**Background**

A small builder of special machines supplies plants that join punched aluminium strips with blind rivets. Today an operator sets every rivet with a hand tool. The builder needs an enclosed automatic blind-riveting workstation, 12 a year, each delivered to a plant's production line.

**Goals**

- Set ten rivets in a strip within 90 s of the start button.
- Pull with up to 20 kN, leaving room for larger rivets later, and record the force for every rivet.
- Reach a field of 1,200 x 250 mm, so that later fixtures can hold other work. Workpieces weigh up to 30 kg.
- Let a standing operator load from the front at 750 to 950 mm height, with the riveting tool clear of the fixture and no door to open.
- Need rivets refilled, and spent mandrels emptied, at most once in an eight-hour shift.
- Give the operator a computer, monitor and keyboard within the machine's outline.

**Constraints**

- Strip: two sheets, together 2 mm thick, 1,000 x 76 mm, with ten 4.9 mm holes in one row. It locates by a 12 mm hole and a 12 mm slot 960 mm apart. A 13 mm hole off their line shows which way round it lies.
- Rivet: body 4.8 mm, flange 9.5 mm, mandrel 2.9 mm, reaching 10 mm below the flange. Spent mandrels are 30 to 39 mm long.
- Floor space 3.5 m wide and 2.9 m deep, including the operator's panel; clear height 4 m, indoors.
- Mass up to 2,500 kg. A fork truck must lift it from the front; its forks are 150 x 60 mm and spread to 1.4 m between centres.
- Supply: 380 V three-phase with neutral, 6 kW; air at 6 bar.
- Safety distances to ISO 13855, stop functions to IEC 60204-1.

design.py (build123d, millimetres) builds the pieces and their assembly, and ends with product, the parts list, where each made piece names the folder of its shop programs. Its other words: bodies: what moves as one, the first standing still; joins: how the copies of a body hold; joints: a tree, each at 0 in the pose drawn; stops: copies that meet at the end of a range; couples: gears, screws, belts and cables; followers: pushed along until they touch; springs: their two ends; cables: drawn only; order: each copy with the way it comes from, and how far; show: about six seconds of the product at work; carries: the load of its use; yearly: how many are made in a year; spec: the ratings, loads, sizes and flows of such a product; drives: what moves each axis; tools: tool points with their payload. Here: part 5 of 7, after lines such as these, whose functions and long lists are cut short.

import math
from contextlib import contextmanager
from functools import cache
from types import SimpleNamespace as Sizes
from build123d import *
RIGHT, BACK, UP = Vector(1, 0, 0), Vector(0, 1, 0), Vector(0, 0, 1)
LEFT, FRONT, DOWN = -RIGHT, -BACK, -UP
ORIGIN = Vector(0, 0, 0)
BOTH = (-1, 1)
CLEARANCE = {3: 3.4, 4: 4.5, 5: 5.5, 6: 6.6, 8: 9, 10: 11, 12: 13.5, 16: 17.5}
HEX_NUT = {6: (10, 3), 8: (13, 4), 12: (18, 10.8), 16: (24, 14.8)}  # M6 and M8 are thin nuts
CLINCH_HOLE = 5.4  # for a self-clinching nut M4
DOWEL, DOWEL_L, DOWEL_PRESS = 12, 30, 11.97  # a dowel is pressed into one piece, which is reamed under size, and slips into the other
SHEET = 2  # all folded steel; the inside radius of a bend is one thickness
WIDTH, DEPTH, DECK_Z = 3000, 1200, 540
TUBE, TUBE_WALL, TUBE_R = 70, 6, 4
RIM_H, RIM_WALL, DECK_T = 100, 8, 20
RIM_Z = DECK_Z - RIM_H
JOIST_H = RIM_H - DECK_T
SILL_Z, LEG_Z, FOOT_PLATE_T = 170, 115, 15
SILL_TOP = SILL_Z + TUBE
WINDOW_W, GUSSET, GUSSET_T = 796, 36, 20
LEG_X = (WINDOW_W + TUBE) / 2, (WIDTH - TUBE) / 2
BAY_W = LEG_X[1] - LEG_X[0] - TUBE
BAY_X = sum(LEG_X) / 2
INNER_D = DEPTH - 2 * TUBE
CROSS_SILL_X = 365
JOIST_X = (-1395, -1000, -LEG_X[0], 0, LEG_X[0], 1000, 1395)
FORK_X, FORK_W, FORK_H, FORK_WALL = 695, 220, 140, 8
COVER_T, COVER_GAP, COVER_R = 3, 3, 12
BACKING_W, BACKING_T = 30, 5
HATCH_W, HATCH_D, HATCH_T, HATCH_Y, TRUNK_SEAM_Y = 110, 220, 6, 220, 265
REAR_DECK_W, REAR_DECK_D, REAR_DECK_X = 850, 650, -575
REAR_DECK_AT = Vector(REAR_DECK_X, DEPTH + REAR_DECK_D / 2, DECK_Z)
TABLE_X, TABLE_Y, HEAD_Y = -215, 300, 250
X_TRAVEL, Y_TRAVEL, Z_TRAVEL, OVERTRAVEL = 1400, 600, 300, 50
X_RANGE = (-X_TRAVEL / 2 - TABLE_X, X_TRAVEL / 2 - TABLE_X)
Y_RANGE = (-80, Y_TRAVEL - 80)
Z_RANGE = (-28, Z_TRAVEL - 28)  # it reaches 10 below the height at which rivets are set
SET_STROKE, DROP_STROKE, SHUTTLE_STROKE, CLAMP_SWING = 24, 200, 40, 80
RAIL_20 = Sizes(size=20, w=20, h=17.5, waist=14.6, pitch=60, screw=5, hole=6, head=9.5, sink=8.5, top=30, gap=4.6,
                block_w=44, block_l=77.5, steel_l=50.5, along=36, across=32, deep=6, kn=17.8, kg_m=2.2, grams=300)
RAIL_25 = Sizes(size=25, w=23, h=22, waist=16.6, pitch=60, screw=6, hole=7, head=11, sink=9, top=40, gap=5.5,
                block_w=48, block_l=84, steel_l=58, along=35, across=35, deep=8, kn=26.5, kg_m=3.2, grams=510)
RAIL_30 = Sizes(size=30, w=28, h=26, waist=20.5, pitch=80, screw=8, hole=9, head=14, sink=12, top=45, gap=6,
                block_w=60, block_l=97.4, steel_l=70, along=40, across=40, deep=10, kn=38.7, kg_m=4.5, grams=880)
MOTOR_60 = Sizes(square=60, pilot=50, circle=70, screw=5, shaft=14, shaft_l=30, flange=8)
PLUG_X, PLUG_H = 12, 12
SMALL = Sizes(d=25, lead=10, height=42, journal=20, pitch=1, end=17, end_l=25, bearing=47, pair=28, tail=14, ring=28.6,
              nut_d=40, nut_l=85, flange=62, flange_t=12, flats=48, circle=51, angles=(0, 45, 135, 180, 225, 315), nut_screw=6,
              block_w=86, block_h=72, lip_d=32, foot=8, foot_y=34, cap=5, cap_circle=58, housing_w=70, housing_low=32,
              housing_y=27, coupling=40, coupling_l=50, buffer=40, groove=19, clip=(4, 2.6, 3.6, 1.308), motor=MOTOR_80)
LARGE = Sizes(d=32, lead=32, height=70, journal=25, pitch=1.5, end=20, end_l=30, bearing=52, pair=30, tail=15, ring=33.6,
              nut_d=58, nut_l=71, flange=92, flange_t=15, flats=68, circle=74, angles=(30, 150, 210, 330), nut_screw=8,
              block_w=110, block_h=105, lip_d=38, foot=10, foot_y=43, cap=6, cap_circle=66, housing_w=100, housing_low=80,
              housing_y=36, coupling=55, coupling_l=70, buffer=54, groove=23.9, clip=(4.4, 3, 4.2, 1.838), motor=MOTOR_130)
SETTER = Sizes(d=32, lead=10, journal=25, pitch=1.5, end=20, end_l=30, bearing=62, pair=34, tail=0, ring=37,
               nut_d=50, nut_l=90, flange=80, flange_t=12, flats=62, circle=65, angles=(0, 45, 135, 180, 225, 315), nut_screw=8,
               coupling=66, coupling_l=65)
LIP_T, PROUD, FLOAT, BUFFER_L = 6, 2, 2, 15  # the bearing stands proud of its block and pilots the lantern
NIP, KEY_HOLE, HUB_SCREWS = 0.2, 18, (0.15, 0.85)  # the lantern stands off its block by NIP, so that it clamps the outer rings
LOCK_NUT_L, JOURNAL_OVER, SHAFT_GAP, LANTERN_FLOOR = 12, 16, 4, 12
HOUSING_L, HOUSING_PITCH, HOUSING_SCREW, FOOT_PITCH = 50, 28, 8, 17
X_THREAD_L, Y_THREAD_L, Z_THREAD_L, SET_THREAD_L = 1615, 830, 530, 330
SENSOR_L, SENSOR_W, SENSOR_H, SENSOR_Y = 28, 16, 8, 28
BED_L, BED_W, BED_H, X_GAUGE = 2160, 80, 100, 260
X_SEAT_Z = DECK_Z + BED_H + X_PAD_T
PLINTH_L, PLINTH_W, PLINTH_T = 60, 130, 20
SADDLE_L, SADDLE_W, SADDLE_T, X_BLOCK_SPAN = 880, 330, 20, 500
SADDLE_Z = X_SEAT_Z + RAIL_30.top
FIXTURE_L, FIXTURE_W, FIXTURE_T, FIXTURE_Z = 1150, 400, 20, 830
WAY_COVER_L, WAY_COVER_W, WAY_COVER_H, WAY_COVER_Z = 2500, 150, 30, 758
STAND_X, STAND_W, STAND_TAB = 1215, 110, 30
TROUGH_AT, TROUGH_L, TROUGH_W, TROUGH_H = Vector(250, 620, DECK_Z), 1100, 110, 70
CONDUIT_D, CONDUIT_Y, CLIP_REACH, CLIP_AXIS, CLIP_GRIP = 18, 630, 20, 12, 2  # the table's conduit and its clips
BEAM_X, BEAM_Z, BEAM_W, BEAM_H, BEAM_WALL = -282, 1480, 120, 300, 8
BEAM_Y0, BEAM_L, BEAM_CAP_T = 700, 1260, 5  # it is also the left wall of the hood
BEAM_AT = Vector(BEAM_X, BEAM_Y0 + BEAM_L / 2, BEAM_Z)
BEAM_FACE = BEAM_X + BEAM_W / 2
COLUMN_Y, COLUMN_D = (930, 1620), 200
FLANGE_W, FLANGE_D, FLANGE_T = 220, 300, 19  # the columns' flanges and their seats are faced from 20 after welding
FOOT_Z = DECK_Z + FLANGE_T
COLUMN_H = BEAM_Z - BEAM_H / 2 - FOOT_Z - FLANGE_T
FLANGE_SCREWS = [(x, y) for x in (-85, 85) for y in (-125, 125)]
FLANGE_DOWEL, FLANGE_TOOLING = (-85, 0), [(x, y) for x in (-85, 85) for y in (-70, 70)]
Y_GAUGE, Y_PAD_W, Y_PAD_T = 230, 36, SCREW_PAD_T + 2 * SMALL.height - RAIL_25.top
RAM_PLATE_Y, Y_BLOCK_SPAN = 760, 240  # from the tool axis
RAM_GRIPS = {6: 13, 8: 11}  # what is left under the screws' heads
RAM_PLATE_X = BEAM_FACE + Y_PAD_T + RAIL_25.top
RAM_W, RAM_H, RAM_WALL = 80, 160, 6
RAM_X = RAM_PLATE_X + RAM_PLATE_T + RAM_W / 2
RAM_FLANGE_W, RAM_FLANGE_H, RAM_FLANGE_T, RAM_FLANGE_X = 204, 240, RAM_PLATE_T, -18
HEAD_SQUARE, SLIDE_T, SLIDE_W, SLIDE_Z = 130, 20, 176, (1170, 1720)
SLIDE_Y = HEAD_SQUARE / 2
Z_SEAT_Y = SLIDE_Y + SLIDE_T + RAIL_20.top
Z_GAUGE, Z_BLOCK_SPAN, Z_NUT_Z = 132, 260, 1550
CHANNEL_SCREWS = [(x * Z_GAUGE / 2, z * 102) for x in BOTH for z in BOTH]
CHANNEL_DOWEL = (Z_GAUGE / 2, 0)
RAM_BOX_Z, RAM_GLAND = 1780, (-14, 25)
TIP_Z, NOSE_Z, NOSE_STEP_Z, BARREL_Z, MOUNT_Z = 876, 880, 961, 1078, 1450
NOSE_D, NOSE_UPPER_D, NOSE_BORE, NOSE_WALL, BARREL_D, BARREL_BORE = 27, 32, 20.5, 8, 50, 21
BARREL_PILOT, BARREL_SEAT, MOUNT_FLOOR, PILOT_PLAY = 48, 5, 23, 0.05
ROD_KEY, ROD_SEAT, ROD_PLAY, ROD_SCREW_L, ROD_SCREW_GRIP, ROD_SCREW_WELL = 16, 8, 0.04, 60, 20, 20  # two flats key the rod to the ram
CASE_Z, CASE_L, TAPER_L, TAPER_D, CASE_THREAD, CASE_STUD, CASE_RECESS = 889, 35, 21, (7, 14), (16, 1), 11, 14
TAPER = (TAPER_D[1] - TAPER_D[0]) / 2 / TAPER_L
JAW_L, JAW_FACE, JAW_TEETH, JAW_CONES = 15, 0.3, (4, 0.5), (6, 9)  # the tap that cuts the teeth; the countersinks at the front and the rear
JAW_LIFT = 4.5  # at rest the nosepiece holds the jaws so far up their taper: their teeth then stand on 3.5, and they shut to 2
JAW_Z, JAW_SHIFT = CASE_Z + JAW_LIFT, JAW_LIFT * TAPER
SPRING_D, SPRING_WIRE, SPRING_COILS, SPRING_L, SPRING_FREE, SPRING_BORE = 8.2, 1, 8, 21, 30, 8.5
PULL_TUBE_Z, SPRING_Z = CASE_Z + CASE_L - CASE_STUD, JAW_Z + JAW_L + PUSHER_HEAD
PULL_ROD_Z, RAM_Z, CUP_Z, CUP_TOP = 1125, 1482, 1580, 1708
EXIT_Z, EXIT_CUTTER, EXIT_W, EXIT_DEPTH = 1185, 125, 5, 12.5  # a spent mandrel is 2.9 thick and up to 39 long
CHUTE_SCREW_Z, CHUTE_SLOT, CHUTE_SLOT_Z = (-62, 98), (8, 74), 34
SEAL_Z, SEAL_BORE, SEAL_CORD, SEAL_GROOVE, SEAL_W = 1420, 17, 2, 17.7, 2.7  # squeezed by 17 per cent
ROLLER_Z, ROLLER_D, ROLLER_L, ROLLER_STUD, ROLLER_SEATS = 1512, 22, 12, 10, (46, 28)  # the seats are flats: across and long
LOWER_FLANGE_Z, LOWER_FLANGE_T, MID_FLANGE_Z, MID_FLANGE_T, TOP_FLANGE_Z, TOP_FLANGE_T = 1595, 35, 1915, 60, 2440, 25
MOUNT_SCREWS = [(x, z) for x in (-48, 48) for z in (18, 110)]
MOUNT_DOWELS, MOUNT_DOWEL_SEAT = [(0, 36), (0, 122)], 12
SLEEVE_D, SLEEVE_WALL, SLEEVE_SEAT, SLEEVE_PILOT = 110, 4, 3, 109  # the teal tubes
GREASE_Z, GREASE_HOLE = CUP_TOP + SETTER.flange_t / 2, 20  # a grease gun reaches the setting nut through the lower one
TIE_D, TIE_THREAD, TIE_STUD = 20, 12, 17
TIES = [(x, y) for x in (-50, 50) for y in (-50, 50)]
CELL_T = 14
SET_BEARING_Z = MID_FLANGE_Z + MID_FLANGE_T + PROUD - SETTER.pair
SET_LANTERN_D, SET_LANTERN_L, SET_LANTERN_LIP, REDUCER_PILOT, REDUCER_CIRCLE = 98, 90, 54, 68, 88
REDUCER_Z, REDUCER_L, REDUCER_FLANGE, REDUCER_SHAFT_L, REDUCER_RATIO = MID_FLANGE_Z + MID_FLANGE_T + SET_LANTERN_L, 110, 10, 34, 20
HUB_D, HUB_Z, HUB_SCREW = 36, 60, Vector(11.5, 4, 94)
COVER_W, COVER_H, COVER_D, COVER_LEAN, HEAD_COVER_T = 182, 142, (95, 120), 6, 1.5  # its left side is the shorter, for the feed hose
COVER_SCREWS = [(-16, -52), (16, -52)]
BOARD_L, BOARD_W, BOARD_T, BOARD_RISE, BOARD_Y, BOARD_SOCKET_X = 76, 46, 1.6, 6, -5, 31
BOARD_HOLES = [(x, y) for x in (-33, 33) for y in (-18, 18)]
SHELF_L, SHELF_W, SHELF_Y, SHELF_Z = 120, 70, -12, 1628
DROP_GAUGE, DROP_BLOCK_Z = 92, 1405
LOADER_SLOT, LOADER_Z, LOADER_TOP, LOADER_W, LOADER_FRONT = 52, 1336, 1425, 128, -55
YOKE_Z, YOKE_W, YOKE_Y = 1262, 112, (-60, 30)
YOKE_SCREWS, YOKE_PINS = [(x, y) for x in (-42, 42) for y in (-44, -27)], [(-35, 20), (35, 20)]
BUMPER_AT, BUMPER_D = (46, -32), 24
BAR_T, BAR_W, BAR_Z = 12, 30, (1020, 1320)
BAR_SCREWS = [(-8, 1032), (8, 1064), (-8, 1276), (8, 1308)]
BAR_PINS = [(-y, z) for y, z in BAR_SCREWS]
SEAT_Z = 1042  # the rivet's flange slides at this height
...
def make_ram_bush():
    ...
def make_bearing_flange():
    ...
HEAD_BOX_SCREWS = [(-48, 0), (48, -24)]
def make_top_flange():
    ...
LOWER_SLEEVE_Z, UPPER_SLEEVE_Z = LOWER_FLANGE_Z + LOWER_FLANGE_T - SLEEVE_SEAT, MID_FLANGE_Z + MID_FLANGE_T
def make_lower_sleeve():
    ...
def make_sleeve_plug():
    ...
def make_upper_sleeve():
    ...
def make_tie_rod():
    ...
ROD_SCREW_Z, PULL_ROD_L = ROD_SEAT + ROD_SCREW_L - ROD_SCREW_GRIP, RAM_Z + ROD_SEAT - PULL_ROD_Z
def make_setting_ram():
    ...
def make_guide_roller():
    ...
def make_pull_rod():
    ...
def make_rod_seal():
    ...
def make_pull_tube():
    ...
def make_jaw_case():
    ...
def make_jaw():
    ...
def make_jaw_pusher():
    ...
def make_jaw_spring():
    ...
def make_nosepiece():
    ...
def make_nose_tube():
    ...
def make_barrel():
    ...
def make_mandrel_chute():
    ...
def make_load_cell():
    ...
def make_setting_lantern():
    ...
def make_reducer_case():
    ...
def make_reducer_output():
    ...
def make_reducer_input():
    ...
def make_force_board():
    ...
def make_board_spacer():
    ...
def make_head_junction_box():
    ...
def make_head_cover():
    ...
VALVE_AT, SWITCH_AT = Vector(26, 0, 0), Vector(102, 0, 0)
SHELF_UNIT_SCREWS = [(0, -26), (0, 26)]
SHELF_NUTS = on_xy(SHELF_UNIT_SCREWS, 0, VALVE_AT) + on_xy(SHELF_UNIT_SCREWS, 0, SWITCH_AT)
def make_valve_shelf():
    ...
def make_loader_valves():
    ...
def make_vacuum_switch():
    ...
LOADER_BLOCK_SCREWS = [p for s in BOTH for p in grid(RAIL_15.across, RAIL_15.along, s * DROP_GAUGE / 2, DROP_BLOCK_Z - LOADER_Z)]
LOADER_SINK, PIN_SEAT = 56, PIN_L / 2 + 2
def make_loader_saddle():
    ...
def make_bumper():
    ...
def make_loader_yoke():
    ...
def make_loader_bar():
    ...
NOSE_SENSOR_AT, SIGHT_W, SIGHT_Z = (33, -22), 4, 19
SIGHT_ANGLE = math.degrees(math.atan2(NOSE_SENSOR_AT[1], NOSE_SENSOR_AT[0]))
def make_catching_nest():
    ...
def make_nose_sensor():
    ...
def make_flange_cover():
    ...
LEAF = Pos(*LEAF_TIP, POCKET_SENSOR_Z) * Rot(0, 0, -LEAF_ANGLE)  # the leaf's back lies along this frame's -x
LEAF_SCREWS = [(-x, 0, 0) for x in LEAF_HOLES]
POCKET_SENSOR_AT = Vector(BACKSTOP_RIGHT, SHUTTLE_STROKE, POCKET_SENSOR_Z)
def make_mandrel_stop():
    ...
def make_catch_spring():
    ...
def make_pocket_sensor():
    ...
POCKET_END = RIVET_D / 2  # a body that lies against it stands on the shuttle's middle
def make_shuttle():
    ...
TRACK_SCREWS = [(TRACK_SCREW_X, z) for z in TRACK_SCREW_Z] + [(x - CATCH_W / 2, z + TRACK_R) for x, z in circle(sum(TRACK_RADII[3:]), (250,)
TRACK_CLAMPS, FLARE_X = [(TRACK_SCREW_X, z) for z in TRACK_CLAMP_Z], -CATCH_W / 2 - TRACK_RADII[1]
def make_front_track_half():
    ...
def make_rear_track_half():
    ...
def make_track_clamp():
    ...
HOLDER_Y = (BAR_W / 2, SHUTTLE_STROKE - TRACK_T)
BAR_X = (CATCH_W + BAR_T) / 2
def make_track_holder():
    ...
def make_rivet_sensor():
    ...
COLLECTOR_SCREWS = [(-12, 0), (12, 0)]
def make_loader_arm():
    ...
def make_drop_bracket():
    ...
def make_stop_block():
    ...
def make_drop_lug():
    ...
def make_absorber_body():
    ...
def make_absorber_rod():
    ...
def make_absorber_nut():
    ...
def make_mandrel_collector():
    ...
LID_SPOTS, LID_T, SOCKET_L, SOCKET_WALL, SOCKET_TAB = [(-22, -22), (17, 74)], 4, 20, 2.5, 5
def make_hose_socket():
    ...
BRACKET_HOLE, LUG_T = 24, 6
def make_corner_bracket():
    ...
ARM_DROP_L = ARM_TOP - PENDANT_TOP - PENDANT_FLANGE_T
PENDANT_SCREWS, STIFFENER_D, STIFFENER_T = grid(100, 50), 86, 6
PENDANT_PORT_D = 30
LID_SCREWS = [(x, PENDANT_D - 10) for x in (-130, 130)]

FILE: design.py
@made("Arm drop", STEEL, GREY)
def make_arm_drop():
    with BuildPart() as part:
        tube(UP, ARM_DROP_L, ARM_TUBE, ARM_TUBE, ARM_WALL)
        mitre((0, 0, (ARM_DROP_L - ARM_TUBE) / 2), (0, 1, 1))
    return part.part


@made("Arm gusset", STEEL, GREY)
def make_arm_gusset():
    with BuildPart() as part:
        prism(Plane.YZ.offset(-4), [(0, -170), (0, -120), (-120, 0), (-170, 0)], 8)
    return part.part


@made("Pendant flange", STEEL, GREY)
def make_pendant_flange():
    with BuildPart() as part:
        pad(Plane.XY, 0, 0, 130, 90, PENDANT_FLANGE_T, 8)
        holes(PENDANT_PORT_D + 10, [ORIGIN], UP, PENDANT_FLANGE_T)  # clears the grommet's lip
        holes(6, on_xy(PENDANT_SCREWS), UP, PENDANT_FLANGE_T)
    return part.part


@made("Pendant stiffener", STEEL, "#a9b2ba paint")
def make_pendant_stiffener():
    with BuildPart() as part:  # it takes the hanging box's load from the flange to the side walls
        pad(Plane.XY.offset(-STIFFENER_T), 0, (STIFFENER_D - PENDANT_D) / 2 + 2 * SHEET, PENDANT_W - 2 * SHEET, STIFFENER_D, STIFFENER_T, 2)
        holes(PENDANT_PORT_D, [ORIGIN], DOWN, STIFFENER_T)
        holes(CLEARANCE[6], on_xy(PENDANT_SCREWS), DOWN, STIFFENER_T)
    return part.part


def screen_screws(screen):
    return grid(screen[2] - 16, screen[3] - 16, *screen[:2])


@made("Pendant box", SHEET_STEEL, "#a9b2ba paint")
def make_pendant_box():
    top = Vector(0, PENDANT_D / 2, PENDANT_H / 2)
    with BuildPart() as part:
        tray(Plane(ORIGIN, x_dir=LEFT, z_dir=BACK), PENDANT_W, PENDANT_H, PENDANT_D)
        for screen in (LARGE_SCREEN, SMALL_SCREEN):
            x, z, wide, high = screen
            pad(FACING.offset(-SHEET), x, z, wide - 34, high - 34, SHEET, 3, Mode.SUBTRACT)
            holes(CLEARANCE[4], on_xz(screen_screws(screen)), BACK, SHEET)
        holes(22.3, on_xz(PENDANT_KEYS + [PENDANT_STOP, PENDANT_RESET]), BACK, SHEET)
        holes(PENDANT_PORT_D, [top], DOWN, SHEET)
        holes(CLEARANCE[6], on_xy(PENDANT_SCREWS, 0, top), DOWN, SHEET)
        for s in BOTH:
            holes(CLEARANCE[4], on_xy(LID_SCREWS, s * PENDANT_H / 2), DOWN * s, SHEET)
    return part.part


@made("Pendant lid", SHEET_STEEL, "#a9b2ba paint")
def make_pendant_lid():
    high = PENDANT_H - 2 * SHEET
    with BuildPart() as part:
        tray(FACING, PENDANT_W - 2 * SHEET - 5, high, 18, "v")
        for s in BOTH:
            holes(CLINCH_HOLE, on_xy(LID_SCREWS, s * high / 2, FRONT * PENDANT_D), DOWN * s, SHEET)
    return part.part


def touch_panel(name, screen, proud, finish, grams):
    x, z, wide, high = screen
    sold_as, taps = f"touch panel {round(math.hypot(wide - 36, high - 36) / 25.4)} inch, 24 V, Ethernet", on_xz(grid(wide - 16, high - 16))

    @bought(f"{name} bezel", sold_as, "ABS V0", finish, grams, *nuts(4, taps, FRONT, 8))
    def make_bezel():
        with BuildPart() as bezel:
            pad(FACING, 0, 0, wide, high, proud, 4)
            pad(FACING.offset(-40), 0, 0, wide - 36, high - 36, 40, 3)
            pad(FACING.offset(proud - 2), 0, 4, wide - 36, high - 40, 2, mode=Mode.SUBTRACT)
            holes(4, taps, FRONT, 8)
        return bezel.part

    @bought(f"{name} glass", sold_as, "glass", "#4d8fd0 plastic", grams / 8)
    def make_glass():
        with BuildPart() as glass:
            pad(FACING.offset(proud - 2), 0, 4, wide - 39, high - 43, 1.5)
        return glass.part
    return make_bezel, make_glass


SCREENS = [(LARGE_SCREEN, touch_panel("Large screen", LARGE_SCREEN, 10, "#3d5566 plastic", 1400)), (SMALL_SCREEN, touch_panel("Small screen", SMALL_SCREEN, 18, "#a9b2ba plastic", 650))]


@bought("Monitor", "monitor 22 inch on its stand, 220 V 25 W", "ABS V0", "#1d1f22 plastic", 4200)
def make_monitor():
    with BuildPart() as monitor:
        pad(Plane.XY, 42, 0, 160, 230, 10, 20)
        pad(Plane.XY, 0, 0, 28, 60, 315, 8)
        block(0, 52, -25, 25, 280, 308)
        prism(FACING.offset(-240), [(82, 156), (102, 158), (60, 444), (42, 442)], 480)
        prism(FACING.offset(-170), [(80, 175), (46, 420), (32, 390), (52, 210)], 340)
    return monitor.part


@bought("Keyboard", "USB keyboard", "ABS", "#1d1f22 plastic", 600)
def make_keyboard():
    with BuildPart() as keyboard:
        pad(Plane.XY, 0, 0, 140, 440, 14, 8)
        with Locations((0, 0, 17)):
            with GridLocations(21, 42, 6, 10):
                Box(18, 39, 6)
    return keyboard.part


COMPUTER = "industrial computer 220 V 250 W on a damped plinth"


@bought("Computer plinth", COMPUTER, "steel", "#c8551e paint", 1500)
def make_computer_plinth():
    with BuildPart() as plinth:
        pad(Plane.XY, -8, 0, 422, 430, 28, 4)
    return plinth.part


@bought("Computer", COMPUTER, "steel", "#9aa5ad paint", 9500)
def make_computer():
    with BuildPart() as case:
        pad(Plane.XY.offset(28), 0, 0, 406, 430, 155, 4)
        for k in range(6):  # vents and sockets
            block(-203, -200, -190, -60, 50 + 20 * k, 58 + 20 * k, Mode.SUBTRACT)
        block(-209, -203, 0, 160, 60, 110)
        for x0, x1 in ((-193, 60), (111, 198)):  # air inlets
            block(x0, x1, -215, -203, 158, 180, Mode.SUBTRACT)
    return case.part


@bought("Backup supply", "uninterruptible power supply 220 V 1000 VA", "steel", "#7f8990 paint", 13000)
def make_backup_supply():
    with BuildPart() as case:
        pad(Plane.XY, 0, 0, 400, 320, 190, 6)
        block(-112, -108, -160, -158, 0, 190, Mode.SUBTRACT)  # the seam of its battery cover
    return case.part

# ================================================================ Putting it together
PLACES, BODIES, JOINS, JOINTS, COUPLES, STOPS, DRIVES = {}, {"frame": []}, [], [], [], [], []
STEPS, BODY = [[]], ["frame"]


def copy_of(make, place, body=None):
    PLACES.setdefault(make.label, (make, []))[1].append(place)
    name = f"{make.label}-{len(PLACES[make.label][1])}"
    BODIES.setdefault(body or BODY[-1], []).append(name)
    return name


def step(names, *moves, **more):
    """The copies come in along the moves, which run from their place outward."""
    way = {"path": [numbers(m) for m in moves]} if len(moves) > 1 else {"from": numbers(moves[0].normalized()), "travel": round(moves[0].length, 1)} if moves else {}
    STEPS[-1].append({"put": names, **way, **more})
    return names


def put(make, places, *moves):
    if isinstance(places, Location):
        return step([copy_of(make, places)], *moves)[0]
    return step([copy_of(make, place) for place in places], *moves)


def put_unit(makes, place, bodies, *moves):
    return step([copy_of(make, place, body) for make, body in zip(makes, bodies)], *moves)


@contextmanager
def built_aside(name, *moves):
    STEPS.append([])
    yield
    steps = STEPS.pop()
    STEPS[-1].append({"group": name, "steps": steps})
    step([f"@{name}"], *moves)


@contextmanager
def on_body(name):
    BODY.append(name)
    yield
    BODY.pop()


def join(kind, copy, *others):
    JOINS.extend([copy, other, kind] for other in others)


def pointing(point, way):
    return Plane(Vector(point), z_dir=way).location


def screws(make, points, out, place=Pos()):
    """Screws whose heads bear at the points and look toward out."""
    way = heading(place, out)
    return put(make, [pointing(spot(place, p), way) for p in points], way * (int(make.label.rpartition("x")[2]) + 10))


def clinch(sheet, points, out, place=Pos()):
    """Nuts pressed into the side of a sheet that looks toward out."""
    way = heading(place, out)
    join("press", sheet, *put(make_clinch_nut, [pointing(spot(place, p), way) for p in points], way * 10))


def slot_nuts(points, out, along):
    """Hammer nuts go in through the slot and are turned across it."""
    for point in points:
        at = Vector(point) - out * SLOT_LIP
        step([copy_of(make_slot_nut, frame(at, along, out))], out * 20, turn={"at": numbers(at), "axis": numbers(out), "angle": 90})


def slot_screws(points, out, grip):
    put(button_screw(6, grip + 10), [pointing(Vector(p) + out * grip, out) for p in points], out * 45)


def dowels(points, way, into, make=make_dowel):
    """Pressed halfway into a piece, standing out toward way."""
    join("press", into, *put(make, [pointing(Vector(p) - way * make.length / 2, way) for p in points], way * (make.length + 10)))


def stop(name, at, *between):
    STOPS.append({"joint": name, "at": at, "between": list(between)})


def joint(name, kind, on, moves, at, axis, span=None, **more):
    JOINTS.append({"name": name, "type": kind, "on": on, "moves": moves, "at": numbers(at), "axis": numbers(axis), **({"range": list(span)} if span else {}), **more})


def drive(name, by, rated, peak, speed, brake=False):
    DRIVES.append({"joint": name, "by": by, "rated": round(rated), "peak": round(peak), "speed": speed, "brake": brake})


def thrust(torque, lead):
    """Newtons from a ball screw, at 90 per cent efficiency."""
    return 2000 * math.pi * 0.9 * torque / lead


# ---------------------------------------------------------------- Base: one MAG weldment, stress relieved before its seats are machined
END_Y, OUTRIGGER_X = (TUBE / 2, DEPTH - TUBE / 2), [REAR_DECK_X + s * (REAR_DECK_W - TUBE) / 2 for s in BOTH]
LEG_SPOTS = [(s * x, y) for y in END_Y for x in LEG_X for s in BOTH] + [(x, DEPTH + REAR_DECK_D - TUBE / 2) for x in OUTRIGGER_X]
SILL_MID, BAY_MID, JOIST_MID, LIFT = SILL_Z + TUBE / 2, (SILL_TOP + RIM_Z) / 2, RIM_Z + JOIST_H / 2, UP * 500
legs = dict(zip(LEG_SPOTS, put(make_leg, [Pos(x, y, (LEG_Z + RIM_Z) / 2) for x, y in LEG_SPOTS], LIFT)))
for at, plate in zip(LEG_SPOTS, put(make_foot_plate, [Pos(x, y, LEG_Z - FOOT_PLATE_T) for x, y in LEG_SPOTS], DOWN * 50)):
    join("weld", plate, legs[at])
middle_sills = put(make_middle_sill, [Pos(0, y, SILL_MID) for y in END_Y], LIFT)
for y, sill in zip(END_Y, middle_sills):
    join("weld", sill, *[legs[s * LEG_X[0], y] for s in BOTH])
    for s in BOTH:
        join("weld", put(make_outer_sill, Pos(s * BAY_X, y, SILL_MID), LIFT), *[legs[s * x, y] for x in LEG_X])
for s in BOTH:
    join("weld", put(make_cross_sill, Pos(s * LEG_X[1], MID_Y, SILL_MID), LIFT), *[legs[s * LEG_X[1], y] for y in END_Y])
    join("weld", put(make_cross_sill, Pos(s * CROSS_SILL_X, MID_Y, SILL_MID), LIFT), *middle_sills)
with built_aside("trunk", LIFT):
    trunk = put(make_trunk, Pos(TRUNK_AT), UP * 10)
    clinch(trunk, on_xy(HATCH_SCREWS, -SHEET, TRUNK_AT + HATCH_AT), DOWN)
join("weld", trunk, *middle_sills)
put(make_trunk_hatch, Pos(TRUNK_AT + HATCH_AT), LIFT)
screws(button_screw(4, 10), on_xy(HATCH_SCREWS, HATCH_T, TRUNK_AT + HATCH_AT), UP)
rims = [put(make_long_rim, frame((0, y, RIM_Z + RIM_H / 2), x), LIFT) for y, x in zip(END_Y, (RIGHT, LEFT))]
for y, long_rim in zip(END_Y, rims):
    join("weld", long_rim, *[legs[s * x, y] for x in LEG_X for s in BOTH])
for s in BOTH:
    join("weld", put(make_side_rim, frame((s * LEG_X[1], MID_Y, RIM_Z + RIM_H / 2), BACK * s), LIFT), *rims)
for fork in put(make_fork_tube, [Pos(s * FORK_X, MID_Y, RIM_Z - FORK_H / 2) for s in BOTH], FRONT * 1300):
    join("weld", fork, *rims)
joists = put(make_joist, [Pos(x, MID_Y, JOIST_MID) for x in JOIST_X], LIFT)
for joist in joists:
    join("weld", joist, *rims)
deck = put(make_deck, Pos(DECK_AT), LIFT)
join("weld", deck, *rims, *joists[1:-1])
outriggers = put(make_outrigger, [Pos(x, DEPTH + (REAR_DECK_D - TUBE) / 2, JOIST_MID) for x in OUTRIGGER_X], LIFT)
join("weld", rims[1], *outriggers)
rear_joist = put(make_rear_joist, Pos(REAR_DECK_X, LEG_SPOTS[-1][1], JOIST_MID), LIFT)
join("weld", rear_joist, *outriggers, *[legs[at] for at in LEG_SPOTS[-2:]])
feeder_deck = put(make_feeder_deck, Pos(REAR_DECK_AT), LIFT)
join("weld", feeder_deck, rear_joist, *outriggers)
column_seats = put(make_column_seat, [Pos(BEAM_X, y, DECK_Z) for y in COLUMN_Y], LIFT)
for column_seat, plate in zip(column_seats, (deck, feeder_deck)):
    join("weld", column_seat, plate)
for y, face, out in zip(END_Y, (0, DEPTH), (FRONT, BACK)):
    for s in BOTH:
        for z, rise in ((SILL_TOP, UP), (RIM_Z, DOWN)):
            normal = (LEFT * s).cross(rise)
            at = Vector(s * WINDOW_W / 2, face, z) - out * (TUBE_R + GUSSET_T * (normal.dot(out) > 0))
            join("weld", put(make_window_gusset, frame(at, LEFT * s, normal), out * 100), legs[s * LEG_X[0], y])
        strips = put(make_backing_strip, [Pos(Vector(s * (BAY_X + k * (BAY_W - BACKING_W) / 2), face, BAY_MID) - out * (COVER_T + BACKING_T / 2)) for k in BOTH], out * 100)
        for strip, x in zip(strips, LEG_X):
            join("weld", strip, legs[s * x, y])
        join("weld", put(make_base_cover, frame(Vector(s * BAY_X, face, BAY_MID) - out * COVER_T / 2, RIGHT * s), out * 100), *strips)
for s in BOTH:
    strips = put(make_backing_strip, [frame((s * (WIDTH / 2 - COVER_T - BACKING_T / 2), MID_Y + k * (INNER_D - BACKING_W) / 2, BAY_MID), BACK) for k in BOTH], RIGHT * s * 100)
    for strip, y in zip(strips, END_Y):
        join("weld", strip, legs[s * LEG_X[1], y])
    join("weld", put(make_side_cover, frame((s * (WIDTH - COVER_T) / 2, MID_Y, BAY_MID), BACK), RIGHT * s * 100), *strips)
for s in BOTH:
    bed = put(make_bed_tube, Pos(0, TABLE_Y + s * X_GAUGE / 2, DECK_Z + BED_H / 2), LIFT)
    join("weld", bed, deck, put(make_x_rail_pad, Pos(0, TABLE_Y + s * X_GAUGE / 2, DECK_Z + BED_H), LIFT))
join("weld", deck, *put(make_plinth, [X_DRIVE, X_DRIVE * frame((X_THREAD_L - FLOAT, 0, 0), LEFT)], LIFT))
for x, y in LEG_SPOTS:
    with built_aside(f"foot at {x:.0f} {y:.0f}", DOWN * 60):
        put(make_levelling_foot, Pos(x, y, 0), UP * 10)
        put(hex_nut(16), Pos(x, y, LEG_Z - FOOT_PLATE_T - HEX_NUT[16][1]), UP * 70)


# ---------------------------------------------------------------- A servo slide
def put_guides(guide, place, gauge, middle, span, body, screw_l):
    """Two rails along the frame's x, then their blocks, run on from the ends."""
    size, up = guide.size, heading(place, UP)
    for s in BOTH:
        put(guide.rail, place * Pos(0, s * gauge / 2, 0), up * 100)
    screws(cap_screw(size.screw, screw_l), [(x, s * gauge / 2, size.h - size.sink) for s in BOTH for x in rail_holes(size, guide.length)], UP, place)
    with on_body(body):
        for k in BOTH if span else (1,):
            x = middle + k * span / 2
            put(guide.block, [place * Pos(x, s * gauge / 2, 0) for s in BOTH], heading(place, RIGHT * k) * (guide.length / 2 - k * x + size.block_l / 2 + 5), up * 100)


def put_drive(name, place, size, screw, motor, housing_at, moving, foot_l, travel, sensor_z, torque, speed):
    """The ball screw with its bearings, limit sensors, coupling and motor."""
    make_block, make_lantern, make_housing = size.parts
    fixed, turning, along, up = BODY[-1], f"{name} screw", heading(place, RIGHT), heading(place, UP)
    face, far, flange = PROUD - NIP - size.pair, screw.length - FLOAT, spot(place.inverse(), housing_at).X - housing_middle(size)
    axis = Vector(0, 0, size.height)

    def at(x, way=RIGHT):
        return place * frame(axis + (x, 0, 0), BACK * way.X, way)
    put(make_limit_sensor, [place * Pos(x, y, sensor_z) for x, y in sensor_spots(size, travel)], up * 100)
    screws(cap_screw(3, 10), on_xy(sensor_spots(size, travel), sensor_z + 4), UP, place)
    near_block = put(make_block, place, up * 150)
    join("glue", put(size.ring_buffer, at(LIP_T), along * 20, up * 150), near_block)
    with built_aside(turning, along * 90, up * 200):
        shaft, nut = step([copy_of(screw.screw, at(0), turning), copy_of(screw.nut, at(flange), moving)], up * 10)
        with on_body(moving):
            put(make_housing, place * Pos(axis + (flange + housing_middle(size), 0, 0)), along * (screw.length - flange + 40))
            screws(cap_screw(size.nut_screw, 25 if size is SMALL else 30), on_xy(circle(size.circle, size.angles)), DOWN, at(flange))
        far_buffer = put(size.ring_buffer, at(far - LIP_T, LEFT), along * 70)
        far_block = put(make_block, place * frame((far, 0, 0), LEFT), along * 60)
        inner, _ = put_unit(size.tail_rings, at(screw.length), (turning, fixed), along * 50)  # its outer ring floats, so that the screw can grow
        join("snap", step([copy_of(size.circlip, at(screw.length + size.tail), turning)], along * 30)[0], shaft)
    join("glue", far_buffer, far_block)
    join("press", inner, shaft)
    screws(cap_screw(size.foot, foot_l), on_xy(seat_feet(size, screw.length), size.block_h), UP, place)
    inner, _ = put_unit(size.pair_rings, at(-size.pair), (turning, fixed), along * -90, up * 150)
    join("press", inner, shaft)
    with on_body(turning):
        put(size.lock_nut, at(-size.pair, LEFT), along * -60, up * 150)
    put(make_lantern, at(face, LEFT), along * -60, up * 200)
    screws(cap_screw(size.cap, 25), on_xy(circle(size.cap_circle), LANTERN_FLOOR), UP, at(face, LEFT))
    with on_body(turning):
        hub = put(size.shaft_coupling, at(-journal_l(size) - 2, LEFT), along * -110, up * 150)
    case, rotor = put_unit((motor.case, motor.rotor), at(motor_face(size)), (fixed, turning), along * -70, up * 200)
    screws(cap_screw(size.motor.screw, 20 if size is SMALL else 30), on_xy(circle(size.motor.circle), -size.motor.flange), DOWN, at(motor_face(size)))
    join("clamp", hub, shaft, rotor)
    joint(turning, "hinge", fixed, turning, at(0).position, along)
    COUPLES.append({"follows": turning, "drive": name, "ratio": 360 / size.lead, "between": [shaft, nut], "unit": True})
    drive(name, [case, rotor], thrust(torque, size.lead), thrust(3 * torque, size.lead), speed, brake=True)
    motor.sensors = [place * Pos(x, y, sensor_z + SENSOR_H / 2) for x, y in sensor_spots(size, travel)]
    motor.plugs = [spot(at(motor_face(size)), (s * PLUG_X, 0, -motor.length - PLUG_H)) for s in BOTH]


# ---------------------------------------------------------------- The guard's profiles, panels and brackets
def bar(make, at, *moves, x=RIGHT, z=UP):
    place = frame(at, x, z)
    return Sizes(name=put(make, place, *moves), place=place, make=make)


def bolt(*bars, only=None, length=45):
    for one in bars:
        for k, (s, side) in enumerate(one.make.bolts):
            if only is None or k in only:
                put(button_screw(8, length), one.place * pointing(one.make.way * s + side * (HALF - SLOT_DEEP), side), heading(one.place, side) * 70)


def put_panel(make, make_gasket, at, along, high, *moves):
    put(make_gasket, frame(at + DOWN * high / 2, along), *moves)
    name = put(make, frame(at, along), *moves)
    put(make_gasket, frame(at + UP * high / 2, along, DOWN), *moves)
    return name


def put_bracket(corner, a, b):
    points = (Vector(corner) + a * BRACKET_HOLE, Vector(corner) + b * BRACKET_HOLE)
    slot_nuts(points[:1], b, a)
    slot_nuts(points[1:], a, b)
    put(make_corner_bracket, frame(corner, a, a.cross(b)), (a + b) * 40)
    slot_screws(points[:1], b, LUG_T)
    slot_screws(points[1:], a, LUG_T)

SLIDE_DOWN = UP * 1500
LOW_Z, WAIST_MID, TOP_Z, PANE_Z, END_X = DECK_Z + HALF, WAIST_Z - HALF, ROOF_Z - HALF, WAIST_Z + UPRIGHT_L / 2, -LONG_L / 2

# ---------------------------------------------------------------- Bridge
for y, column_seat in zip(COLUMN_Y, column_seats):
    dowels(on_xy([FLANGE_DOWEL], FOOT_Z, Vector(BEAM_X, y, 0)), UP, column_seat)
with built_aside("bridge", UP * 1600):
    beam = put(make_beam, Pos(BEAM_AT), LIFT)
    for y in COLUMN_Y:
        column = put(make_column, Pos(BEAM_X, y, FOOT_Z + FLANGE_T + COLUMN_H / 2), DOWN * 100)
        join("weld", column, beam, put(make_column_flange, Pos(BEAM_X, y, FOOT_Z), DOWN * 100))
    join("weld", beam, put(make_beam_cap, Pos(BEAM_X, BEAM_Y0, BEAM_Z), FRONT * 50), put(make_beam_cap, Pos(BEAM_X, BEAM_Y0 + BEAM_L + BEAM_CAP_T, BEAM_Z), BACK * 50))
    join("weld", beam, put(make_y_screw_pad, Y_DRIVE, RIGHT * 100))
    join("weld", beam, *put(make_y_rail_pad, [frame((BEAM_FACE, Y_RAIL_Y, BEAM_Z + s * Y_GAUGE / 2), BACK, RIGHT) for s in BOTH], RIGHT * 100))
for y in COLUMN_Y:
    foot = Vector(BEAM_X, y, FOOT_Z)
    put(make_washer, [Pos(p) for p in on_xy(FLANGE_SCREWS, FLANGE_T, foot)], UP * 30)
    screws(cap_screw(16, 40), on_xy(FLANGE_SCREWS, FLANGE_T + 3, foot), UP)

# ---------------------------------------------------------------- X
TABLE = Vector(TABLE_X, TABLE_Y, 0)
joint("X", "slide", "frame", "table", TABLE + UP * SADDLE_Z, RIGHT, X_RANGE)
put_guides(X_GUIDE, Pos(0, TABLE_Y, X_SEAT_Z), X_GAUGE, TABLE_X, X_BLOCK_SPAN, "table", 25)
put_drive("X", X_DRIVE, LARGE, X_SCREW, X_SERVO, TABLE, "table", 120, X_TRAVEL, -PLINTH_T, 7.2, 500)
with on_body("table"):
    saddle = put(make_saddle, Pos(TABLE + UP * SADDLE_Z), UP * 100)
    screws(cap_screw(8, 20), on_xy(carriage_screws(RAIL_30, X_BLOCK_SPAN, X_GAUGE) + grid(HOUSING_PITCH, 2 * LARGE.housing_y), SADDLE_Z + SADDLE_T - 9, TABLE), UP)
for s in BOTH:
    stand = frame((s * STAND_X, TABLE_Y, DECK_Z), RIGHT * s)
    with built_aside(f"cover stand at {s * STAND_X}", LIFT):
        clinch(put(make_cover_stand, stand, UP * 10), on_xy(STAND_SCREWS, WAY_COVER_Z - 2 * SHEET - DECK_Z), DOWN, stand)
    screws(button_screw(6, 12), on_xy(STAND_SCREWS, SHEET), UP, stand)
put(make_way_cover, Pos(0, TABLE_Y, WAY_COVER_Z), UP * 100)
screws(button_screw(4, 8), [(s * (STAND_X + x), TABLE_Y + y, WAY_COVER_Z) for s in BOTH for x, y in STAND_SCREWS], UP)
put(make_cable_trough, Pos(TROUGH_AT), LIFT)
TROUGH_CLIP = on_xy(TROUGH_SCREWS, SHEET, TROUGH_AT)[-1]
put(make_conduit_clip, Pos(TROUGH_CLIP), UP * 100)
screws(button_screw(6, 12), on_xy(TROUGH_SCREWS[:-1], SHEET, TROUGH_AT) + [TROUGH_CLIP + UP * CLIP_GRIP], UP)

# ---------------------------------------------------------------- Y
HEAD = Vector(0, HEAD_Y, 0)
RAM_PLATE_AT = HEAD + (RAM_PLATE_X, RAM_PLATE_Y, BEAM_Z)
joint("Y", "slide", "frame", "ram", RAM_PLATE_AT, BACK, Y_RANGE)
put_guides(Y_GUIDE, frame((BEAM_FACE + Y_PAD_T, Y_RAIL_Y, BEAM_Z), BACK, RIGHT), Y_GAUGE, RAM_PLATE_AT.Y - Y_RAIL_Y, Y_BLOCK_SPAN, "ram", 25)
put_drive("Y", Y_DRIVE, SMALL, Y_SCREW, Y_SERVO, RAM_PLATE_AT, "ram", 90, Y_TRAVEL, 0, 2.4, 400)
with on_body("ram"):
    with built_aside("ram", RIGHT * 200):
        ram_tube = put(make_ram_tube, Pos(HEAD + (RAM_X, RAM_TUBE_Y, BEAM_Z)), LIFT)
        ram_flange = put(make_ram_flange, Pos(CHANNEL_AT), FRONT * 50)
        join("weld", ram_tube, ram_flange, put(make_ram_plate, Pos(RAM_PLATE_AT), LEFT * 50))
        for gusset in put(make_ram_gusset, [Pos(CHANNEL_AT + (RAM_X + RAM_W / 2, RAM_FLANGE_T, s * 60)) for s in BOTH], RIGHT * 120):
            join("weld", gusset, ram_tube, ram_flange)
    screws(cap_screw(6, 20), on_yz(carriage_screws(RAIL_25, Y_BLOCK_SPAN, Y_GAUGE), RAM_GRIPS[6], RAM_PLATE_AT), RIGHT)
    screws(cap_screw(8, 25), on_yz(RAM_HOUSING_SCREWS, RAM_GRIPS[8], RAM_PLATE_AT), RIGHT)

    # ------------------------------------------------------------ Z
    channel = put(make_z_channel, Pos(CHANNEL_AT), FRONT * 100)
    dowels(on_xz([CHANNEL_DOWEL], 0, CHANNEL_AT), BACK, channel)
    screws(cap_screw(10, 40), on_xz(CHANNEL_SCREWS, RAM_FLANGE_T, CHANNEL_AT), BACK)
    RAM_BOX_AT = CHANNEL_AT + UP * (RAM_BOX_Z - BEAM_Z)
    put(make_ram_junction_box, Pos(RAM_BOX_AT), BACK * 100)
    screws(cap_screw(5, 16), on_xz(BOX_SCREWS, 3, RAM_BOX_AT), BACK)
    SLIDE_AT = HEAD + (0, SLIDE_Y, Z_NUT_Z)
    joint("Z", "slide", "ram", "head", SLIDE_AT + BACK * SLIDE_T, UP, Z_RANGE)
    put_guides(Z_GUIDE, frame(HEAD + (0, Z_SEAT_Y, Z_RAIL_Z), UP, FRONT), Z_GAUGE, Z_NUT_Z - Z_RAIL_Z, Z_BLOCK_SPAN, "head", 20)
    put_drive("Z", Z_DRIVE, SMALL, Z_SCREW, Z_SERVO, SLIDE_AT, "head", 90, Z_TRAVEL, 0, 2.4, 250)
join("snap", put(make_rear_hood, Pos(HOOD_AT), RIGHT * 300), put(make_port_grommet, pointing(HOOD_PORT, BACK), BACK * 30))
screws(button_screw(6, 10), on_xy(HOOD_SCREWS, BEAM_Z + BEAM_H / 2 + SHEET), UP)


# ---------------------------------------------------------------- Setting head; every thread on the moving parts goes in with thread locker
def level(z, way=UP):
    return frame(HEAD + UP * z, RIGHT, way)


BOARD = level(TOP_FLANGE_Z + SLEEVE_SEAT - BOARD_RISE, DOWN) * Pos(0, -BOARD_Y, 0)
JAWS = ("front jaw", "rear jaw")
with on_body("head"):
    slide = put(make_z_slide, Pos(SLIDE_AT), FRONT * 100)
    screws(cap_screw(5, 16), on_xz([(x, z) for z, x in carriage_screws(RAIL_20, Z_BLOCK_SPAN, Z_GAUGE)], 9, SLIDE_AT), FRONT)
    screws(cap_screw(8, 25), on_xz(grid(2 * SMALL.housing_y, HOUSING_PITCH), 9, SLIDE_AT), FRONT)
    put_guides(DROP_GUIDE, frame(HEAD + (0, SLIDE_Y, DROP_RAIL_Z), UP, FRONT), DROP_GAUGE, DROP_STROKE / 2, 0, "loader", 20)
    dowels(on_xz(MOUNT_DOWELS, SLIDE_Y + MOUNT_DOWEL_SEAT - DOWEL_L / 2, HEAD + UP * MOUNT_Z), FRONT, slide)
    with built_aside("head", FRONT * 200):
        put(make_bearing_flange, level(MID_FLANGE_Z), LIFT)
        put(make_load_cell, level(SET_BEARING_Z - CELL_T), UP * 70)
        inner, _ = put_unit(SETTER.pair_rings, level(SET_BEARING_Z), ("setting screw", "head"), UP * 60)
        with built_aside("puller", DOWN * 130), on_body("puller"):
            ram = put(make_setting_ram, level(RAM_Z), UP * 10)
            put(make_pull_rod, level(PULL_ROD_Z), DOWN * 30)
            put(cap_screw(12, ROD_SCREW_L), level(RAM_Z + ROD_SCREW_Z), UP * 250)
            step([copy_of(make_rod_seal, level(SEAL_Z))], in_place="opened")
            nut_top = frame(HEAD + UP * (CUP_TOP + SETTER.flange_t), FRONT, DOWN)
            shaft, nut = step([copy_of(SET_SCREW.screw, level(SET_BEARING_Z, DOWN), "setting screw"), copy_of(SET_SCREW.nut, nut_top)], UP * 130)
            screws(cap_screw(8, 30), on_xy(circle(SETTER.circle, SETTER.angles)), DOWN, nut_top)
            put(make_grease_nipple, nut_top * pointing(GREASE_PORT, BACK), LEFT * 30)
        join("press", inner, shaft)
        with on_body("setting screw"):
            put(SETTER.lock_nut, level(SET_BEARING_Z + SETTER.pair), UP * 60)
        put(make_setting_lantern, level(UPPER_SLEEVE_Z), UP * 90)
        with on_body("setting screw"):
            hub = put(SETTER.shaft_coupling, level(SET_BEARING_Z + journal_l(SETTER) + 2), UP * 90)
        _, output, intake = put_unit((make_reducer_case, make_reducer_output, make_reducer_input), level(REDUCER_Z), ("head", "setting screw", "setting motor"), UP * 50)
        screws(cap_screw(5, 110), on_xy(circle(REDUCER_CIRCLE), REDUCER_FLANGE), UP, level(REDUCER_Z))
        motor_at = level(REDUCER_Z + REDUCER_L, DOWN)
        set_motor = put_unit((SET_SERVO.case, SET_SERVO.rotor), motor_at, ("head", "setting motor"), UP * 50)
        screws(cap_screw(5, 20), on_xy(circle(MOTOR_60.circle), -MOTOR_60.flange), DOWN, motor_at)
        with on_body("setting motor"):
            put(cap_screw(4, 12), level(REDUCER_Z) * pointing(HUB_SCREW, BACK), BACK * 60)
        join("clamp", hub, shaft, output)
        join("clamp", intake, set_motor[1])
        lower_sleeve = put(make_lower_sleeve, level(LOWER_SLEEVE_Z), DOWN * 850)
        join("snap", lower_sleeve, put(make_sleeve_plug, pointing(HEAD + (-SLEEVE_D / 2, 0, GREASE_Z), LEFT), LEFT * 20))
        lower_flange = put(make_lower_flange, level(LOWER_FLANGE_Z), DOWN * 560)
        join("press", put(make_ram_bush, level(LOWER_FLANGE_Z - 5), DOWN * 560), lower_flange)
        with built_aside("mount block", DOWN * 530):
            mount_block = put(make_mount_block, level(MOUNT_Z), UP * 10)
            put(make_barrel, level(BARREL_Z), DOWN * 20)
            put(cap_screw(6, 30), [Pos(p) for p in on_xy(BARREL_SCREWS, MOUNT_Z + MOUNT_FLOOR, HEAD)], UP * 170)
        put(make_tie_rod, [Pos(p) for p in on_xy(TIES, LOWER_FLANGE_Z + LOWER_FLANGE_T, HEAD)], UP * 850)
        put(make_upper_sleeve, level(UPPER_SLEEVE_Z), UP * 500)
        with built_aside("top flange", UP * 80):
            put(make_top_flange, level(TOP_FLANGE_Z), UP * 10)
            put(make_board_spacer, [BOARD * Pos(x, y, -BOARD_RISE) for x, y in BOARD_HOLES], DOWN * 20)
            put(make_force_board, BOARD, DOWN * 20)
            screws(cap_screw(3, 16), on_xy(BOARD_HOLES, BOARD_T), UP, BOARD)
        HEAD_TOP = HEAD + UP * (TOP_FLANGE_Z + TOP_FLANGE_T)
        put(hex_nut(TIE_THREAD), [Pos(p) for p in on_xy(TIES, 0, HEAD_TOP)], UP * 40)
        put(make_head_junction_box, Pos(HEAD_TOP), UP * 50)
        screws(cap_screw(5, 12), on_xy(HEAD_BOX_SCREWS, 3, HEAD_TOP), UP)
        with on_body("puller"):
            for s in BOTH:
                put(make_guide_roller, pointing(HEAD + (s * ROLLER_SEATS[0] / 2, 0, ROLLER_Z), RIGHT * s), RIGHT * s * 60)
            put(make_pull_tube, level(PULL_TUBE_Z), DOWN * 30)
            with built_aside("jaw case", DOWN * 40):
                put(make_jaw_case, level(CASE_Z), UP * 10)
                jaws = step([copy_of(make_jaw, frame(HEAD + (0, s * JAW_SHIFT, JAW_Z), RIGHT * s), name) for s, name in zip(BOTH, JAWS)], UP * 70)
                with on_body("pusher"):
                    pusher = put(make_jaw_pusher, level(JAW_Z + JAW_L), UP * 60)
                jaw_spring = put(make_jaw_spring, level(SPRING_Z), UP * 60)
        put(make_nose_tube, level(NOSE_Z), DOWN * 230)
        nosepiece = put(make_nosepiece, level(TIP_Z), DOWN * 30)
        put(make_mandrel_chute, level(EXIT_Z), BACK * 30)
        screws(cap_screw(4, 12), [(0, BARREL_D / 2 + 6, z) for z in CHUTE_SCREW_Z], BACK, level(EXIT_Z))
    screws(cap_screw(10, 130), on_xz(MOUNT_SCREWS, 17 - HEAD_SQUARE / 2), FRONT, level(MOUNT_Z))
    put(make_head_cover, level(MOUNT_Z), FRONT * 200)
    screws(button_screw(4, 10), on_xy(COVER_SCREWS, -HEAD_COVER_T), DOWN, level(MOUNT_Z))
    SHELF = HEAD + (HEAD_SQUARE / 2, SHELF_Y, SHELF_Z)
    with built_aside("valve shelf", RIGHT * 100):
        clinch(put(make_valve_shelf, Pos(SHELF), UP * 10), SHELF_NUTS, DOWN, Pos(SHELF + DOWN * SHEET))
    screws(cap_screw(5, 12), [HEAD + (HEAD_SQUARE / 2 + SHEET, y, SHELF_SCREW_Z) for y in SHELF_SCREW_Y], RIGHT)
    for make, at in ((make_loader_valves, VALVE_AT), (make_vacuum_switch, SWITCH_AT)):
        put(make, Pos(SHELF + at), UP * 50)
        screws(cap_screw(4, 8), on_xy(SHELF_UNIT_SCREWS, 3, SHELF + at), UP)
    DROP = HEAD + (*DROP_AT, DROP_Z)
    with built_aside("drop cylinder", FRONT * 10, RIGHT * 100):
        put(make_drop_bracket, Pos(DROP), UP * 10)
        drop_cylinder = put_unit(DROP_CYLINDER, frame(DROP, RIGHT, DOWN), ("head", "loader"), UP * 60)
    screws(cap_screw(6, 40), on_xz(DROP_BRACKET_SCREWS, DROP_AT[1] - 18 + DROP_BRACKET_SINK, HEAD), FRONT)
    STOP_BLOCK, LANDING = (HEAD + (DROP_STOP_X, ABSORBER_Y, z) for z in (SLIDE_Z[0], LOADER_TOP - DROP_STROKE))
    put(make_stop_block, Pos(STOP_BLOCK), FRONT * 100)
    screws(cap_screw(8, 40), on_xz(STOP_SCREWS, SLIDE_Y + SLIDE_T, HEAD), BACK)
    absorber, absorber_rod = put_unit((make_absorber_body, make_absorber_rod), Pos(LANDING), ("head", "absorber"), DOWN * 80)
    put(make_absorber_nut, Pos(STOP_BLOCK + UP * STOP_BLOCK_H), UP * 40)
joint("setting", "slide", "head", "puller", HEAD + UP * LOWER_FLANGE_Z, UP, (0, SET_STROKE))
stop("setting", 0, ram, mount_block)
stop("setting", SET_STROKE, ram, shaft)
# Each jaw slides along its taper. The spring shuts them as soon as they leave the nosepiece
FOLLOWERS = []
for s, name, jaw in zip(BOTH, JAWS, jaws):
    joint(name, "slide", "puller", name, HEAD + (0, s * TAPER_D[0] / 2, CASE_Z), Vector(0, s * TAPER, 1).normalized(), (-round(math.hypot(JAW_LIFT, JAW_SHIFT), 2), 0))
    FOLLOWERS.append({"joint": name, "between": [jaw, nosepiece], "toward": -1})
joint("pusher", "slide", "puller", "pusher", HEAD + UP * SPRING_Z, UP, (JAW_SHIFT - JAW_LIFT, PULL_TUBE_Z - SPRING_Z))
FOLLOWERS.append({"joint": "pusher", "between": [pusher, jaws[0]], "toward": -1})
SPRINGS = [{"copy": jaw_spring, "from": ["puller", numbers(HEAD + UP * (SPRING_Z + SPRING_L))], "to": ["pusher", numbers(HEAD + UP * SPRING_Z)]}]
joint("setting screw", "hinge", "head", "setting screw", HEAD + UP * SET_BEARING_Z, UP)
joint("setting motor", "hinge", "head", "setting motor", motor_at.position, UP)
COUPLES += [{"follows": "setting screw", "drive": "setting", "ratio": -360 / SETTER.lead, "between": [shaft, nut], "unit": True},
            {"follows": "setting motor", "drive": "setting screw", "ratio": REDUCER_RATIO, "between": [intake, output], "unit": True}]
drive("setting", set_motor, thrust(1.9 * REDUCER_RATIO * 0.94, SETTER.lead), thrust(2.5 * REDUCER_RATIO * 0.94, SETTER.lead), 25, True)  # the controller limits its torque to 2.5 N m, for the load cell


# ---------------------------------------------------------------- Loader
def put_shuttle(name, place, channel, magnet=False, **more):
    """A shuttle in its channel, and the cylinder that pushes it."""
    home, up, back = place * Pos(0, SHUTTLE_STROKE, 0), heading(place, UP), heading(place, BACK)
    with on_body(name), built_aside(f"{name} with its pin", up * 60):
        shuttle = put(make_shuttle, home, up * 10)
        pin = put(make_small_dowel, home * Pos(0, STOP_PIN_Y, -SHUTTLE_H - STOP_PIN_OUT), up * -30)
        join("press", pin, shuttle)
        if magnet:  # it draws the mandrel's head against the pocket's end, and keeps the rivet there on the way to the nose
            join("glue", put(make_magnet, home * pointing((POCKET_END + 0.3, 0, JET_Z), RIGHT), heading(place, RIGHT) * 20), shuttle)
    with built_aside(f"{name} cylinder", back * 60):
        cylinder = put_unit(SHUTTLE_CYLINDER, place * frame((0, CATCH_Y[1], -SHUTTLE_H / 2), RIGHT, FRONT), (BODY[-1], name), back * 10)
        with on_body(name):
            put(hex_nut(CYLINDER_16.rod), home * frame((0, SHUTTLE_Y[1], -SHUTTLE_H / 2), UP, BACK), back * -30)
    joint(name, "slide", BODY[-1], name, spot(home, (0, 0, -SHUTTLE_H / 2)), -back, (0, SHUTTLE_STROKE), **more)
    for end in (0, SHUTTLE_STROKE):
        stop(name, end, pin, channel)
    drive(name, cylinder, 104, 121, 200)


def bar_dowels(pair, into):
    for s in BOTH:
        dowels(on_yz(BAR_PINS[pair], s * CATCH_W / 2, HEAD), RIGHT * s, into, make_small_dowel)


SEAT = level(SEAT_Z)

with on_body("loader"):
    with built_aside("loader saddle", FRONT * 150):
        put(make_loader_saddle, level(LOADER_Z), UP * 10)
        bumpers = put(make_bumper, [level(LOADER_TOP) * Pos(s * BUMPER_AT[0], BUMPER_AT[1], 0) for s in BOTH], UP * 30)
        lug = put(make_drop_lug, level(LOADER_TOP), UP * 40)
        screws(cap_screw(6, 25), on_xy(LUG_SCREWS, DROP_LUG_T), UP, level(LOADER_TOP))
    screws(cap_screw(4, 40), on_xz(LOADER_BLOCK_SCREWS, LOADER_FRONT + LOADER_SINK), FRONT, level(LOADER_Z))
    with built_aside("loader yoke", DOWN * 10, FRONT * 150):
        yoke = put(make_loader_yoke, level(YOKE_Z), UP * 10)
        dowels(on_xy(YOKE_PINS, LOADER_Z, HEAD), UP, yoke, make_small_dowel)
        bar_dowels(slice(2, 4), yoke)
    screws(cap_screw(6, 90), on_xy([p for p in YOKE_SCREWS if p[0] < 0]), DOWN, level(YOKE_Z))
    put(hex_nut(CYLINDER_20.rod), level(YOKE_Z) * Pos(*DROP_AT, 0), DOWN * 30)
    put(make_loader_arm, level(YOKE_Z), DOWN * 30, RIGHT * 100)
    screws(cap_screw(6, 100), on_xy([p for p in YOKE_SCREWS if p[0] > 0], -ARM_T), DOWN, level(YOKE_Z))
    put(hex_nut(CYLINDER_20.rod), level(YOKE_Z - ARM_T) * pointing((*DROP_AT, 0), DOWN), DOWN * 20)
    with built_aside("catching nest", DOWN * 200, FRONT * 400):
        catching_nest = put(make_catching_nest, SEAT, UP * 10)
        bar_dowels(slice(2), catching_nest)
        put_shuttle("shuttle", SEAT, catching_nest, magnet=True, after={"Z": Z_RANGE[1], "drop": DROP_STROKE})
        put(make_flange_cover, SEAT, UP * 40)
        screws(cap_screw(4, 16), on_xy(FLANGE_COVER_SCREWS, FLANGE_H + FLANGE_COVER_T), UP, SEAT)
        with built_aside("mandrel stop", UP * 40):
            put(make_mandrel_stop, SEAT, UP * 10)
            put(make_catch_spring, SEAT * LEAF, UP * 20)
            screws(cap_screw(3, 6), [Vector(p) + FRONT * LEAF_T for p in LEAF_SCREWS], FRONT, SEAT * LEAF)
            put(make_pocket_sensor, SEAT * pointing(POCKET_SENSOR_AT, RIGHT), RIGHT * 30)
        screws(cap_screw(4, 25), on_xy(BACKSTOP_SCREWS, FLANGE_H + BACKSTOP_T), UP, SEAT)
    NOSE_SENSOR = SEAT * Pos(*NOSE_SENSOR_AT, CATCH_Z[1]) * Rot(0, 0, SIGHT_ANGLE)
    with built_aside("nose sensor", UP * 20, FRONT * 100):
        put(make_nose_sensor, NOSE_SENSOR, UP * 10)
        put(hex_nut(8), NOSE_SENSOR, DOWN * 30)
    for s in BOTH:
        put(make_loader_bar, level(BAR_Z[0]) * Pos(s * BAR_X, 0, 0), RIGHT * s * 9, DOWN * 80, FRONT * 150)
        screws(cap_screw(5, 20), on_yz(BAR_SCREWS, s * (BAR_X + BAR_T / 2), HEAD), RIGHT * s)
    COLLECTOR = HEAD + (*COLLECTOR_AT, YOKE_Z)
    put(make_mandrel_collector, Pos(COLLECTOR), FRONT * 150)
    screws(cap_screw(5, 20), on_xy(COLLECTOR_SCREWS, -ARM_T, COLLECTOR), DOWN)
    TRACK = SEAT * Pos(0, SHUTTLE_STROKE, 0)
    put(make_track_holder, [level(SEAT_Z + z) for z in HOLDER_Z], LEFT * 150)
    screws(cap_screw(4, 25), [(-BAR_X, HOLDER_Y[1], z) for z in HOLDER_Z], BACK, SEAT)
    with built_aside("track", LEFT * 150):
        put(make_front_track_half, TRACK, UP * 10)
        put(make_rear_track_half, TRACK, BACK * 20)
        screws(cap_screw(4, 20), on_xz([p for p in TRACK_SCREWS if p[1] < TRACK_SCREW_Z[-1]], TRACK_T), BACK, TRACK)
        put(make_track_clamp, [TRACK * Pos(p) for p in on_xz(TRACK_CLAMPS, -TRACK_T)], FRONT * 20)
        screws(button_screw(4, 20), on_xz(TRACK_CLAMPS, -TRACK_T - TRACK_CLAMP_T), FRONT, TRACK)
        put(make_hose_socket, TRACK, UP * 50)
        screws(cap_screw(4, 25), [(TRACK_SCREW_X, TRACK_T + SOCKET_TAB, TRACK_SCREW_Z[-1])], BACK, TRACK)
        put(make_rivet_sensor, TRACK * Pos(TRACK_SCREW_X, -TRACK_T, TRACK_SENSOR_Z), FRONT * 20)
        screws(cap_screw(4, 16), [(TRACK_SCREW_X, -TRACK_T - 8, TRACK_SENSOR_Z)], FRONT, TRACK)
    screws(cap_screw(4, 20), [(TRACK_SCREW_X, HOLDER_Y[0], z) for z in HOLDER_Z], FRONT, SEAT)
joint("drop", "slide", "head", "loader", HEAD + (0, SLIDE_Y, DROP_BLOCK_Z), DOWN, (0, DROP_STROKE), after={"Z": Z_RANGE[1]})
drive("drop", drop_cylinder, 158, 188, 400)
stop("drop", 0, bumpers[0], mount_block)
stop("drop", DROP_STROKE, lug, absorber)
joint("absorber", "slide", "head", "absorber", LANDING, UP, (-ABSORBER_STROKE, 0))
FOLLOWERS.append({"joint": "absorber", "between": [absorber_rod, lug], "toward": 1})

# ---------------------------------------------------------------- Fixture
FIXTURE, UNDER_NOSE = TABLE + UP * FIXTURE_Z, FRONT * 600
